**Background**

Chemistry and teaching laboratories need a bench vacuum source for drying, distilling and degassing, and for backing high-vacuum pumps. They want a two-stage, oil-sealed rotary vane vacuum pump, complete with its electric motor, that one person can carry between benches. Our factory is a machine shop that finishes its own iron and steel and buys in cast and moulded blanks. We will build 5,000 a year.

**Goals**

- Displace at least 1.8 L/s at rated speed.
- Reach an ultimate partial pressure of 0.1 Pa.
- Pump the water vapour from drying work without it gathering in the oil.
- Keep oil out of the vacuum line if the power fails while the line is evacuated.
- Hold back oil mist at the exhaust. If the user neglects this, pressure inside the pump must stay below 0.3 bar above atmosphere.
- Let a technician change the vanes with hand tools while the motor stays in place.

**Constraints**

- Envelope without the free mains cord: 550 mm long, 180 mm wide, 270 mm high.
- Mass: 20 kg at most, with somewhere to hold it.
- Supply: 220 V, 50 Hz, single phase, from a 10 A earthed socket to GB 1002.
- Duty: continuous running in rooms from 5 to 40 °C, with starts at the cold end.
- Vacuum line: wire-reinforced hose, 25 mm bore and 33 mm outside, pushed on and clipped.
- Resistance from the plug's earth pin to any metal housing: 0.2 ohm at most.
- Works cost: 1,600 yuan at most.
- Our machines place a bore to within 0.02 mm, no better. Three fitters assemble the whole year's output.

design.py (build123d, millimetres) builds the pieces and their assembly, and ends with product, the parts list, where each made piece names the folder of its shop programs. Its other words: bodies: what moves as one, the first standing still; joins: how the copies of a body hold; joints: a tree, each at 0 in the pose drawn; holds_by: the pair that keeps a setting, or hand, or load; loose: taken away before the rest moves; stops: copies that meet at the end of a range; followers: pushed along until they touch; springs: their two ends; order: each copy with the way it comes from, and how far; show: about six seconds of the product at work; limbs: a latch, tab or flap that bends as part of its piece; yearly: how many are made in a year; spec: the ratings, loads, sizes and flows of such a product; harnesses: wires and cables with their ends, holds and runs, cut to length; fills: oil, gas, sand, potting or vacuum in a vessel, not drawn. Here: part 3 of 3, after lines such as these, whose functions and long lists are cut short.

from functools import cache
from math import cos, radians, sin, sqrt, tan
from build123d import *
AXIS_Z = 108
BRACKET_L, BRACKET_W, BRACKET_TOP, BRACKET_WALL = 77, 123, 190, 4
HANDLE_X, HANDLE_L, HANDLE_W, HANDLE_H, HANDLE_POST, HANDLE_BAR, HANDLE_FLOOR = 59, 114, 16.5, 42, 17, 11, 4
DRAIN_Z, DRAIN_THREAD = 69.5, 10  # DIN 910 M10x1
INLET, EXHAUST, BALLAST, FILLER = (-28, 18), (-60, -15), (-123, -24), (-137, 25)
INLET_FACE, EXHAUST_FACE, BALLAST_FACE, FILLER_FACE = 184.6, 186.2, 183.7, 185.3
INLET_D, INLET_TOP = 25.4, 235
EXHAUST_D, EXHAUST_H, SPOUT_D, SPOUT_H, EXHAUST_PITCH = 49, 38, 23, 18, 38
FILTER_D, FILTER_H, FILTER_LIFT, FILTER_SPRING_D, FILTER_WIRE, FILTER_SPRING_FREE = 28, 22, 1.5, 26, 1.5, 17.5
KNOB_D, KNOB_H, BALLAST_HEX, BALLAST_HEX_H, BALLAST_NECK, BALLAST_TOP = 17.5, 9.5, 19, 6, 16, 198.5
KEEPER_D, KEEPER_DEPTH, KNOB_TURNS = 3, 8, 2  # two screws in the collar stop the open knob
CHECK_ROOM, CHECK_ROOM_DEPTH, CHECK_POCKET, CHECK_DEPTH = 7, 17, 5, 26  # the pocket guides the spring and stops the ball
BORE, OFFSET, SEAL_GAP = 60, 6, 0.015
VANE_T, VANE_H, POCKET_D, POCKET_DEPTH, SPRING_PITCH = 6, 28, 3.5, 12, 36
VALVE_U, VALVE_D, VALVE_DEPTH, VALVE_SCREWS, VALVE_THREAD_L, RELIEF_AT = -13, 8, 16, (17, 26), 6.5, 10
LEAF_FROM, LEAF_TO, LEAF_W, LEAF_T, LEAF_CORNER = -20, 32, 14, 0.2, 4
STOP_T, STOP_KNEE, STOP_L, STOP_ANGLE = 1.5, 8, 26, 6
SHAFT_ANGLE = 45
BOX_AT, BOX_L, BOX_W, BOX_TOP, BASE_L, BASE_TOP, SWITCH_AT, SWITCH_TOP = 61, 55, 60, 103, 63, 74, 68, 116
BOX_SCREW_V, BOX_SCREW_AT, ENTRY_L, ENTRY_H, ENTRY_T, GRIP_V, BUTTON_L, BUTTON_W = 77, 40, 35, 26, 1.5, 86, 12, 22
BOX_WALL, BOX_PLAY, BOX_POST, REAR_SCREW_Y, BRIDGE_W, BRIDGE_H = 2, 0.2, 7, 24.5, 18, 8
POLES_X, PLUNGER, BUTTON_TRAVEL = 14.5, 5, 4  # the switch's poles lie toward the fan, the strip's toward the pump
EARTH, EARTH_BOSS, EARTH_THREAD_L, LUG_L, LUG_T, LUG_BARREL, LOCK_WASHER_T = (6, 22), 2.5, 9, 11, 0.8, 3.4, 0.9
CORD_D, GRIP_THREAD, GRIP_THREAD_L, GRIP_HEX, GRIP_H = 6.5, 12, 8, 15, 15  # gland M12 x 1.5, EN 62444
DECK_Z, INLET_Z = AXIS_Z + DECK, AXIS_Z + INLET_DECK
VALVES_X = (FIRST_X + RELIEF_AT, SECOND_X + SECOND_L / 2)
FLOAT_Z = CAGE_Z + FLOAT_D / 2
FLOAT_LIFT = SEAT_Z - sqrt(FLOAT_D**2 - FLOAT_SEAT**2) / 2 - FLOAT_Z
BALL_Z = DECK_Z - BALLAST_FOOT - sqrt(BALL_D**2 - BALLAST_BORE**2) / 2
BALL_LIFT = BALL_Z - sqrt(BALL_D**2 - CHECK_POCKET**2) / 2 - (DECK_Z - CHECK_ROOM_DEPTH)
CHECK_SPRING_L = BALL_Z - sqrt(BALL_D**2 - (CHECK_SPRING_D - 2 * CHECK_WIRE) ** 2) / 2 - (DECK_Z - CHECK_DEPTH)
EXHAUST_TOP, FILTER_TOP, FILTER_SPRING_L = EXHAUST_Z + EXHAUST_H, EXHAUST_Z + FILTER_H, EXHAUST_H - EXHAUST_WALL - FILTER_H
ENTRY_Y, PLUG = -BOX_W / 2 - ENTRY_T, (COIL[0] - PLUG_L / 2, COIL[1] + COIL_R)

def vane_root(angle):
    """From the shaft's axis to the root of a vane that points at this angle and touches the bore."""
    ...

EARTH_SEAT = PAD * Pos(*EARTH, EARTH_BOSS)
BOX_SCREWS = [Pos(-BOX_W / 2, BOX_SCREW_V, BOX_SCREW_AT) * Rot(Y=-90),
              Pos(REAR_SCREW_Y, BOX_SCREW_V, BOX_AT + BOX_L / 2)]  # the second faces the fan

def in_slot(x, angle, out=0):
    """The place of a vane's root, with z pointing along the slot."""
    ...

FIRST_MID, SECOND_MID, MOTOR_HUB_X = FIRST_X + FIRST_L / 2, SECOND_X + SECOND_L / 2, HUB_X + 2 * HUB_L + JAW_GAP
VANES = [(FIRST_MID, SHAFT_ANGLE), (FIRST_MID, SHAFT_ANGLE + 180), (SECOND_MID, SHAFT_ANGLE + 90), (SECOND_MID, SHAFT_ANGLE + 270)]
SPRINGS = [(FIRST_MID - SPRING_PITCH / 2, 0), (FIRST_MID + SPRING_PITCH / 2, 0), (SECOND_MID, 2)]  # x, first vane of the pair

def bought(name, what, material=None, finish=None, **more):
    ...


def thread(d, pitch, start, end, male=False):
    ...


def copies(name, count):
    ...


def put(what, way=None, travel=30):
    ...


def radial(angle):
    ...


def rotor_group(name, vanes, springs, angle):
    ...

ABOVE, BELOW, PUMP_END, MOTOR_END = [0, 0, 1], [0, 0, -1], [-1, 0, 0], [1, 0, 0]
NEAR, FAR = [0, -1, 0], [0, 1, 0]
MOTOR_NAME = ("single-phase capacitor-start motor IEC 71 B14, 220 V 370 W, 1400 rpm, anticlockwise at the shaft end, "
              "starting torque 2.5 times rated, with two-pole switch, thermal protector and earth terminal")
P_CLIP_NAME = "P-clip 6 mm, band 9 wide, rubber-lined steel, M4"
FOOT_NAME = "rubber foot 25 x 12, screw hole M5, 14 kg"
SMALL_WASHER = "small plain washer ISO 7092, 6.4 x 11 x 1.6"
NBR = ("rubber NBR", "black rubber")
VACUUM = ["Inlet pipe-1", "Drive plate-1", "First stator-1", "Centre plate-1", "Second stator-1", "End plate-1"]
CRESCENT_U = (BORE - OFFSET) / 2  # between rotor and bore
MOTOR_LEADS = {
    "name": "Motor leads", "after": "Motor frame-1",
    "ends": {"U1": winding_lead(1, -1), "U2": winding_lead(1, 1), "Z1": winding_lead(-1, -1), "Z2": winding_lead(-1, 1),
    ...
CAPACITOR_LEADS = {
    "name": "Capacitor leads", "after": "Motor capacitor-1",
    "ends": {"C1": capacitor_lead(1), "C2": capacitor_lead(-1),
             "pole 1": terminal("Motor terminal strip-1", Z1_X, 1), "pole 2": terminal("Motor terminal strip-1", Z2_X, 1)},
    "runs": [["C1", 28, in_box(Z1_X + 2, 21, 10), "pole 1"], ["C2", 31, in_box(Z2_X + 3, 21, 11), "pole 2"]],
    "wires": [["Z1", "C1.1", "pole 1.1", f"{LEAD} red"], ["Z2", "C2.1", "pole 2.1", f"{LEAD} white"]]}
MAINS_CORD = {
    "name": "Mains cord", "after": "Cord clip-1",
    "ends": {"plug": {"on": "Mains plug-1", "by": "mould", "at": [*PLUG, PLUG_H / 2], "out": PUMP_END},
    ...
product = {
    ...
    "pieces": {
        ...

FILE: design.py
        **bought("Motor frame", MOTOR_NAME, "aluminium", "#d3d6d9 paint", grams=7600,
                 threads=[thread(4, 0.7, *[(EARTH_SEAT * Pos(Z=-d)).position for d in (0, EARTH_THREAD_L)])]),
        **bought("Motor cowl", MOTOR_NAME, "mild steel", "black paint", grams=700),
        **bought("Motor box base", MOTOR_NAME, "PA6 V0", "black plastic", grams=30, threads=[
            thread(GRIP_THREAD, 1.5, *[[ENTRY_Y + d, GRIP_V, BOX_AT] for d in (0, GRIP_THREAD_L)]),
            *[thread(3, 0.5, *[(place * Pos(Z=-BOX_WALL - d)).position for d in (0, BOX_POST)]) for place in BOX_SCREWS]]),
        **bought("Motor terminal box", MOTOR_NAME, "PA6 V0", "black plastic", grams=30),
        **bought("Motor switch", MOTOR_NAME, "PA6 V0", "grey plastic", grams=25),
        **bought("Motor terminal strip", MOTOR_NAME, "PA6 V0", "white plastic", grams=4.5),
        **bought("Motor grommet", MOTOR_NAME, "silicone", "black rubber", grams=0.7),
        **bought("Motor switch button", MOTOR_NAME, "PA6 V0", "black plastic", grams=3),
        **bought("Motor capacitor", MOTOR_NAME, "PP V0", "black plastic", grams=90),
        **bought("Motor shaft", MOTOR_NAME, "steel C45", "steel", grams=500),
        **bought("Motor screw head", MOTOR_NAME, "mild steel", "brass", grams=1),
        **bought("Motor box screw", MOTOR_NAME, "mild steel", "brass", grams=0.7, threads=[thread(3, 0.5, [0, 0, 0], [0, 0, -8], True)]),
        **bought("Cord gland", "short cable gland M12 x 1.5, cable 3.5 to 7 mm, nylon", "PA6 V0", "black plastic", grams=3.5,
                 threads=[thread(GRIP_THREAD, 1.5, [0, 0, 0], [0, 0, -GRIP_THREAD_L], True)]),
        **bought("Cord clip", P_CLIP_NAME, "zinc steel", "zinc steel", grams=2.5),
        **bought("Cord clip liner", P_CLIP_NAME, *NBR, grams=0.5),
        **bought("Clip washer", "ISO7089 M4"),
        **bought("Clip screw", "ISO4762 M4x10"),
        **bought("Earth lug", "bare crimp ring terminal M4, 0.5-1 mm2, DIN 46234", "copper", "tin", grams=0.6),
        **bought("Lock washer", "spring lock washer M4, DIN 127 B, 4.1 x 7.6 x 0.9", "zinc steel", "zinc steel", grams=0.2),
        **bought("Earth screw", "ISO7045 M4x8"),
        **bought("Mains plug", "moulded three-pin earthed mains plug GB 1002, 250 V 10 A, on its cord", "PVC", "black plastic", grams=35),
        **bought("Foot", FOOT_NAME, "rubber", "black rubber", grams=5.2),
        **bought("Foot washer", FOOT_NAME, "zinc steel", "zinc steel", grams=0.8),
        **bought("Shaft seal", "rotary shaft seal 17 x 30 x 7, type A, nbr", *NBR, grams=7.4),
        **bought("Sight glass", "glass disc 34 x 3", "glass", "clear"),
        **bought("Glass seal", "flat sealing washer NBR 29 x 34 x 2", *NBR),
        **bought("Slip washer", "PTFE washer 29 x 34 x 1", "PTFE", "white plastic"),
        **bought("Drain washer", "hard sealing washer for M10, 10.2 x 18 x 1.5, vulcanised fibre", "vulcanised fibre", "black plastic", grams=0.35),
        **bought("Fill washer", "flat sealing washer NBR 18 x 25 x 2", *NBR),
        **bought("Inlet washer", "flat sealing washer NBR 24.5 x 32 x 4", *NBR),
        **bought("Ballast washer", "flat sealing washer NBR 13 x 23 x 4", *NBR),
        **bought("Float seat", "flat sealing washer NBR 13 x 23 x 4", *NBR),
        **bought("Float ball", "hollow ground PP ball 16", "PP", "white plastic", grams=0.9),  # drawn solid
        **bought("Inlet circlip", "bore circlip DIN 472 22 x 1, groove 23 x 1.1", "spring steel", "blackened spring steel", grams=1, flexible=True),
        **bought("Inlet screen", "rimmed wire mesh strainer 21.8 x 1.5", "stainless steel 304", "stainless steel"),
        **bought("Mist filter", "porous knitted wire oil mist filter 20 x 28 x 22, one end capped", "stainless steel 304", "stainless steel", grams=8),
        **bought("Drain plug", "screw plug DIN910 M10x1, steel, hexagon head 10", "mild steel S235", "zinc steel",
                 threads=[thread(DRAIN_THREAD, 1, [0, 0, -1.5], [0, 0, -8], True)]),
        **bought("Passage plug", "taper screw plug DIN906 M10x1, steel, hexagon socket 5", "mild steel S235", "blackened steel",
                 threads=[thread(10, 1, [0, 0, 0], [0, 0, -8], True)]),  # tapered and set in sealant; drawn straight
        **bought("Key", "parallel key DIN6885 A 5 x 5 x 16, steel C45", "steel C45", "bright steel"),
        **bought("Drive stud", "round-head hammer drive stud 2 x 4, ISO 8746", "mild steel", "zinc steel"),
        **bought("Plate O-ring", "ORING 57x2.5", *NBR),
        **bought("Inlet O-ring", "ORING 18x2.5", *NBR),
        **bought("Ballast O-ring", "ORING 8.5x1.5", *NBR),
        **bought("Knob O-ring", "ORING 7.5x1.5", *NBR),
        **bought("Check ball", "BALL 6"),
        **bought("First stator screw", "ISO4762 M4x40"),
        **bought("Second stator screw", "ISO4762 M4x20"),
        **bought("Tie bolt", "ISO4762 M6x130"),
        **bought("Tie washer", "ISO7089 M6"),
        **bought("Cartridge screw", "ISO4762 M5x12"),
        **bought("Valve screw", "ISO7045 M4x8"),
        **bought("Case screw", "ISO4762 M6x20", finish="blackened steel"),
        **bought("Exhaust screw", "ISO7045 M4x45", finish="brass"),  # steel with yellow zinc
        **bought("Knob stop screw", "ISO7045 M3x6", finish="brass"),
        **bought("Cover screw", "ISO7045 M3x6", finish="brass"),
        **bought("Exhaust washer", "ISO7089 M4"),
        **bought("Exhaust sleeve", "steel compression limiter 4.3 x 5.5 x 38.8", "mild steel", "zinc steel"),
        **bought("Handle sleeve", "steel compression limiter 6.4 x 8 x 4", "mild steel", "zinc steel"),
        **bought("Handle washer", SMALL_WASHER, "mild steel", "blackened steel"),
        **bought("Case washer", SMALL_WASHER, "mild steel", "blackened steel"),
        **bought("Handle screw", "ISO4762 M6x16", finish="blackened steel"),
        **bought("Flange screw", "ISO4762 M6x16", finish="blackened steel"),
        **bought("Flange washer", "ISO7089 M6"),
        **bought("Set screw", "ISO4026 M5x5"),
        **bought("Foot screw", "ISO7045 M5x16"),
        **bought("Foot nut", "ISO7040 M5"),
    },
    "bodies": {
        "frame": ["Bracket-1"],
        "shaft": ["Motor shaft-1", *copies("Coupling hub", 2), *copies("Set screw", 2), "Spider-1", "Key-1", "First rotor-1", "Second rotor-1"],
        "vane 0": ["Long vane-1"], "vane 1": ["Long vane-2"], "vane 2": ["Short vane-1"], "vane 3": ["Short vane-2"],
        "knob": ["Ballast knob-1", "Knob O-ring-1"], "ball": ["Check ball-1"], "cap": ["Inlet cap-1"], "button": ["Motor switch button-1"],
        "float": ["Float ball-1"], "filter": ["Mist filter-1"],
    },
    # Tie bolts and the stator, cartridge, valve, flange, case, handle, cover, stop and set screws take thread locker, which is not listed
    # The shaft seal's rubber jacket is oversize; it is drawn at its nominal size
    "joins": [["Shaft seal-1", "Drive plate-1", "press"], ["Float cage-1", "Inlet pipe-1", "press"], ["Float seat-1", "Inlet pipe-1", "press"],
              ["Instruction plate-1", "Oil case-1", "glue"], *[[stud, "Bracket-1", "press"] for stud in copies("Drive stud", 4)]],
    "joints": [
        {"name": "shaft", "type": "hinge", "on": "frame", "moves": "shaft", "at": [0, 0, AXIS_Z], "axis": PUMP_END},
        *[{"name": f"vane {k}", "type": "slide", "on": "shaft", "moves": f"vane {k}", "at": [x, 0, AXIS_Z], "axis": radial(a),
           "range": [vane_root(90) - vane_root(a), vane_root(270) - vane_root(a)]} for k, (x, a) in enumerate(VANES)],
        {"name": "ballast", "type": "screw", "on": "frame", "moves": "knob", "at": [*BALLAST, BALLAST_TOP], "axis": ABOVE, "pitch": 1,
         "range": [0, 360 * KNOB_TURNS], "holds_by": ["Knob O-ring-1", "Ballast body-1"]},
        {"name": "check", "type": "slide", "on": "frame", "moves": "ball", "at": [*BALLAST, BALL_Z], "axis": BELOW,
         "range": [0, BALL_LIFT], "holds_by": "load"},
        {"name": "non-return", "type": "slide", "on": "frame", "moves": "float", "at": [*INLET, FLOAT_Z], "axis": ABOVE,
         "range": [0, FLOAT_LIFT], "holds_by": "load"},
        {"name": "bypass", "type": "slide", "on": "frame", "moves": "filter", "at": [*EXHAUST, FILTER_TOP], "axis": ABOVE,
         "range": [0, FILTER_LIFT], "holds_by": "load"},  # the whole flow passes at this lift, under 0.2 bar
        {"name": "cap", "type": "slide", "on": "frame", "moves": "cap", "at": [*INLET, INLET_TOP], "axis": ABOVE, "range": [0, 45], "loose": True},
        {"name": "switch", "type": "slide", "on": "frame", "moves": "button", "at": [BRACKET_L + BOX_AT, 0, AXIS_Z + SWITCH_TOP], "axis": BELOW,
         "range": [0, BUTTON_TRAVEL], "holds_by": ["Motor switch button-1", "Motor switch-1"]},
    ],
    "limbs": [{"name": name, "of": f"Valve leaf-{k}", "box": [[LEAF_FROM - 1, -LEAF_W, -1], [STOP_KNEE, LEAF_W, 1]],
               "at": [x, STOP_KNEE, DECK_Z + LEAF_T], "axis": PUMP_END, "range": [0, STOP_ANGLE]}
              for k, name, x in zip((1, 2), ("relief valve", "exhaust valve"), VALVES_X)],
    "stops": [{"joint": "ballast", "at": 0, "between": ["Ballast knob-1", "Ballast body-1"]},
              {"joint": "ballast", "at": 360 * KNOB_TURNS, "between": ["Ballast knob-1", "Knob stop screw-1"]},
              {"joint": "check", "at": 0, "between": ["Check ball-1", "Ballast body-1"]},
              {"joint": "check", "at": BALL_LIFT, "between": ["Check ball-1", "End plate-1"]},
              {"joint": "non-return", "at": 0, "between": ["Float ball-1", "Float cage-1"]},
              {"joint": "non-return", "at": FLOAT_LIFT, "between": ["Float ball-1", "Float seat-1"]},
              {"joint": "bypass", "at": 0, "between": ["Mist filter-1", "Exhaust gasket-1"]}],
    "followers": [{"joint": f"vane {k}", "between": pair, "toward": 1} for k, pair in enumerate(
        [[v, "First stator-1"] for v in copies("Long vane", 2)] + [[v, "Second stator-1"] for v in copies("Short vane", 2)])],
    "springs": [
        *[{"copy": f"Vane spring-{n + 1}", "from": [f"vane {k}", in_slot(x, VANES[k][1], POCKET_DEPTH).position],
           "to": [f"vane {k + 1}", in_slot(x, VANES[k + 1][1], POCKET_DEPTH).position]} for n, (x, k) in enumerate(SPRINGS)],
        {"copy": "Check spring-1", "from": ["frame", [*BALLAST, DECK_Z - CHECK_DEPTH]],
         "to": ["ball", [*BALLAST, DECK_Z - CHECK_DEPTH + CHECK_SPRING_L]]},
        {"copy": "Filter spring-1", "from": ["filter", [*EXHAUST, FILTER_TOP]], "to": ["frame", [*EXHAUST, FILTER_TOP + FILTER_SPRING_L]]},
    ],
    "harnesses": [MOTOR_LEADS, CAPACITOR_LEADS, MAINS_CORD],
    "order": [
        put("Bracket-1"), put(copies("Foot", 4) + copies("Foot washer", 4), BELOW),
        put(copies("Foot screw", 4), BELOW), put(copies("Foot nut", 4), ABOVE),
        rotor_group("First rotor", "Long vane", copies("Vane spring", 2), SHAFT_ANGLE),
        rotor_group("Second rotor", "Short vane", "Vane spring-3", SHAFT_ANGLE + 90),
        {"group": "cartridge", "steps": [
            put("Centre plate-1"), put("Passage plug-1", [0, 1, 0]),
            put("First stator-1", MOTOR_END), put("@First rotor", MOTOR_END, 90), put(copies("First stator screw", 2), MOTOR_END, 70),
            put("Second stator-1", PUMP_END), put("@Second rotor", PUMP_END, 50), put(copies("Second stator screw", 2), PUMP_END),
            put("Drive plate-1", MOTOR_END, 70), put("End plate-1", PUMP_END),
            put(copies("Tie washer", 4), PUMP_END), put(copies("Tie bolt", 4), PUMP_END, 140), put("Shaft seal-1", MOTOR_END, 45),
            put(copies("Valve leaf", 2), ABOVE), put(copies("Valve stop", 2), ABOVE), put("Baffle-1", ABOVE), put(copies("Valve screw", 4), ABOVE),
            put("Check spring-1", ABOVE), put("Check ball-1", ABOVE), put("Plate O-ring-1", MOTOR_END, 50)]},
        put("@cartridge", PUMP_END, 120), put(copies("Cartridge screw", 4), MOTOR_END, 100),
        put("Key-1", radial(SHAFT_ANGLE), 15), put("Coupling hub-1", MOTOR_END, 70), put("Set screw-1", radial(SHAFT_ANGLE), 15),
        put("Spider-1", MOTOR_END, 50),
        put("Mains plug-1", ABOVE, 60), put(["Cord clip-1", "Cord clip liner-1"], MOTOR_END),  # round the cord, while a driver has room
        put("Clip washer-1", MOTOR_END), put("Lock washer-2", MOTOR_END), put("Clip screw-1", MOTOR_END),
        {"group": "motor", "steps": [
            put([f"Motor {part}-1" for part in ("frame", "shield", "cowl", "grommet", "box base", "switch", "switch button", "terminal strip",
                                                "capacitor", "shaft")] + copies("Motor screw head", 6)),
            put("Coupling hub-2", PUMP_END, 40), put("Set screw-2", radial(SHAFT_ANGLE), 15)]},
        put("@motor", MOTOR_END, 150), put(copies("Flange washer", 4), PUMP_END, 20), put(copies("Flange screw", 4), PUMP_END, 20),
        put("Window cover-1", NEAR), put(["Cover screw-1", "Cover screw-2"], NEAR, 15),
        put("Window cover-2", FAR), put(["Cover screw-3", "Cover screw-4"], FAR, 15),
        put("Cord gland-1", NEAR), *[put(name, ABOVE, 60) for name in ("Earth lug-1", "Lock washer-1", "Earth screw-1")],
        put("Motor terminal box-1", ABOVE, 65), put("Motor box screw-1", NEAR, 15), put("Motor box screw-2", MOTOR_END, 15),
        {"group": "case", "steps": [put("Oil case-1"), *[put(name, PUMP_END) for name in (
            "Glass seal-1", "Sight glass-1", "Slip washer-1", "Glass ring-1", "Drain washer-1", "Drain plug-1")], put("Case gasket-1", MOTOR_END)]},
        put("@case", PUMP_END, 150), put(copies("Case washer", 4), PUMP_END),
        put(copies("Case screw", 4), PUMP_END),
        {"group": "inlet", "steps": [put("Inlet pipe-1"), put("Inlet washer-1", BELOW, 70), put("Inlet O-ring-1", BELOW), *[
            put(name, ABOVE, 40) for name in ("Float cage-1", "Float ball-1", "Float seat-1", "Inlet screen-1", "Inlet circlip-1")]]},
        {"group": "ballast valve", "steps": [put("Ballast body-1"), put("Ballast washer-1", BELOW, 70), put("Ballast O-ring-1", BELOW)]},
        put("@inlet", ABOVE, 70), put("@ballast valve", ABOVE, 70),
        {"group": "needle", "steps": [put("Ballast knob-1"), put("Knob O-ring-1", BELOW)]}, put("@needle", ABOVE, 40),
        put("Knob stop screw-1", [0, -1, 0], 15), put("Knob stop screw-2", [0, 1, 0], 15),
        *[put(name, ABOVE, 60) for name in (
            "Exhaust gasket-1", "Mist filter-1", "Filter spring-1", "Exhaust housing-1",
            *[copies(f"Exhaust {part}", 2) for part in ("sleeve", "washer", "screw")], "Instruction plate-1",
            "Rating plate-1", copies("Drive stud", 4), "Handle-1", *[copies(f"Handle {part}", 2) for part in ("sleeve", "washer", "screw")],
            "Fill washer-1", "Fill plug-1", "Inlet cap-1")],
    ],
    "show": [{"move": {"cap": 45}, "seconds": 0.8}, {"move": {"ballast": 720}, "seconds": 1}, {"move": {"switch": BUTTON_TRAVEL}, "seconds": 0.4},
             {"move": {"shaft": 1440, "exhaust valve": STOP_ANGLE, "check": BALL_LIFT}, "seconds": 4, "steady": True},
             {"move": {"switch": 0, "exhaust valve": 0, "check": 0, "non-return": FLOAT_LIFT}, "seconds": 0.4}],
    "fills": [{"in": "Oil case-1", "of": "mineral oil", "litres": 0.65}],  # it covers the valves and stands in the upper half of the glass
    "spec": {
        "size": [497, None, 243], "grams": 18000, "volts": 220, "watts": 370, "rpm": 1400, "mbar": 0.0006, "bar": 0.3, "range_c": [5, 80],
        "mates": [["Inlet pipe-1", "hose nipple 25", [*INLET, INLET_TOP], ABOVE], ["Bracket-1", "PCD 85"], ["Oil case-1", "M10x1"]],
        "vacuum": VACUUM,
        "wetted": [*VACUUM, "First rotor-1", "Second rotor-1", *copies("Long vane", 2), *copies("Short vane", 2),
                   *copies("Vane spring", 3), "Inlet screen-1", "Passage plug-1", *copies("Valve leaf", 2), *copies("Valve stop", 2),
                   "Baffle-1", "Check ball-1", "Check spring-1", "Ballast body-1", "Oil case-1", "Bracket-1", "Sight glass-1",
                   "Float cage-1", "Float ball-1", "Float seat-1", "Inlet circlip-1", "Filter spring-1",
                   "Fill plug-1", "Mist filter-1", "Exhaust housing-1"],  # with the steel screws and nitrile seals in the bath
        "meets": ["air", "water vapour", "mineral oil"],
        "loads": [{"joint": "shaft", "newton_metres": 2.5},
                  {"on": "Handle-1", "newtons": 180, "way": ABOVE, "at": [HANDLE_X, 0, BRACKET_TOP + HANDLE_H - HANDLE_BAR]}],
        "flows": [  # the vanes carry the gas from each passage to the next
            {"of": "air", "in": [*INLET, INLET_TOP - 2], "out": [FIRST_MID, 0, AXIS_Z - BORE / 2],
             "open": {"non-return": 0}, "shut": {"non-return": FLOAT_LIFT}},
            {"of": "air", "in": [FIRST_MID, -CRESCENT_U, AXIS_Z - OFFSET], "out": [SECOND_MID, CRESCENT_U, AXIS_Z - OFFSET]},
            {"of": "air", "bar": 0.3, "in": [VALVES_X[1], VALVE_U, DECK_Z - 8], "out": [*EXHAUST, EXHAUST_FACE + EXHAUST_H + SPOUT_H - 3],
             "open": {"exhaust valve": STOP_ANGLE}, "shut": {"exhaust valve": 0}},
            {"of": "air", "in": [*BALLAST, BALLAST_TOP + KNOB_H - 1], "out": [SECOND_MID, -CRESCENT_U, AXIS_Z - OFFSET],
             "open": {"ballast": 720, "check": BALL_LIFT}, "shut": {"ballast": 0, "check": BALL_LIFT}}],
    },
}
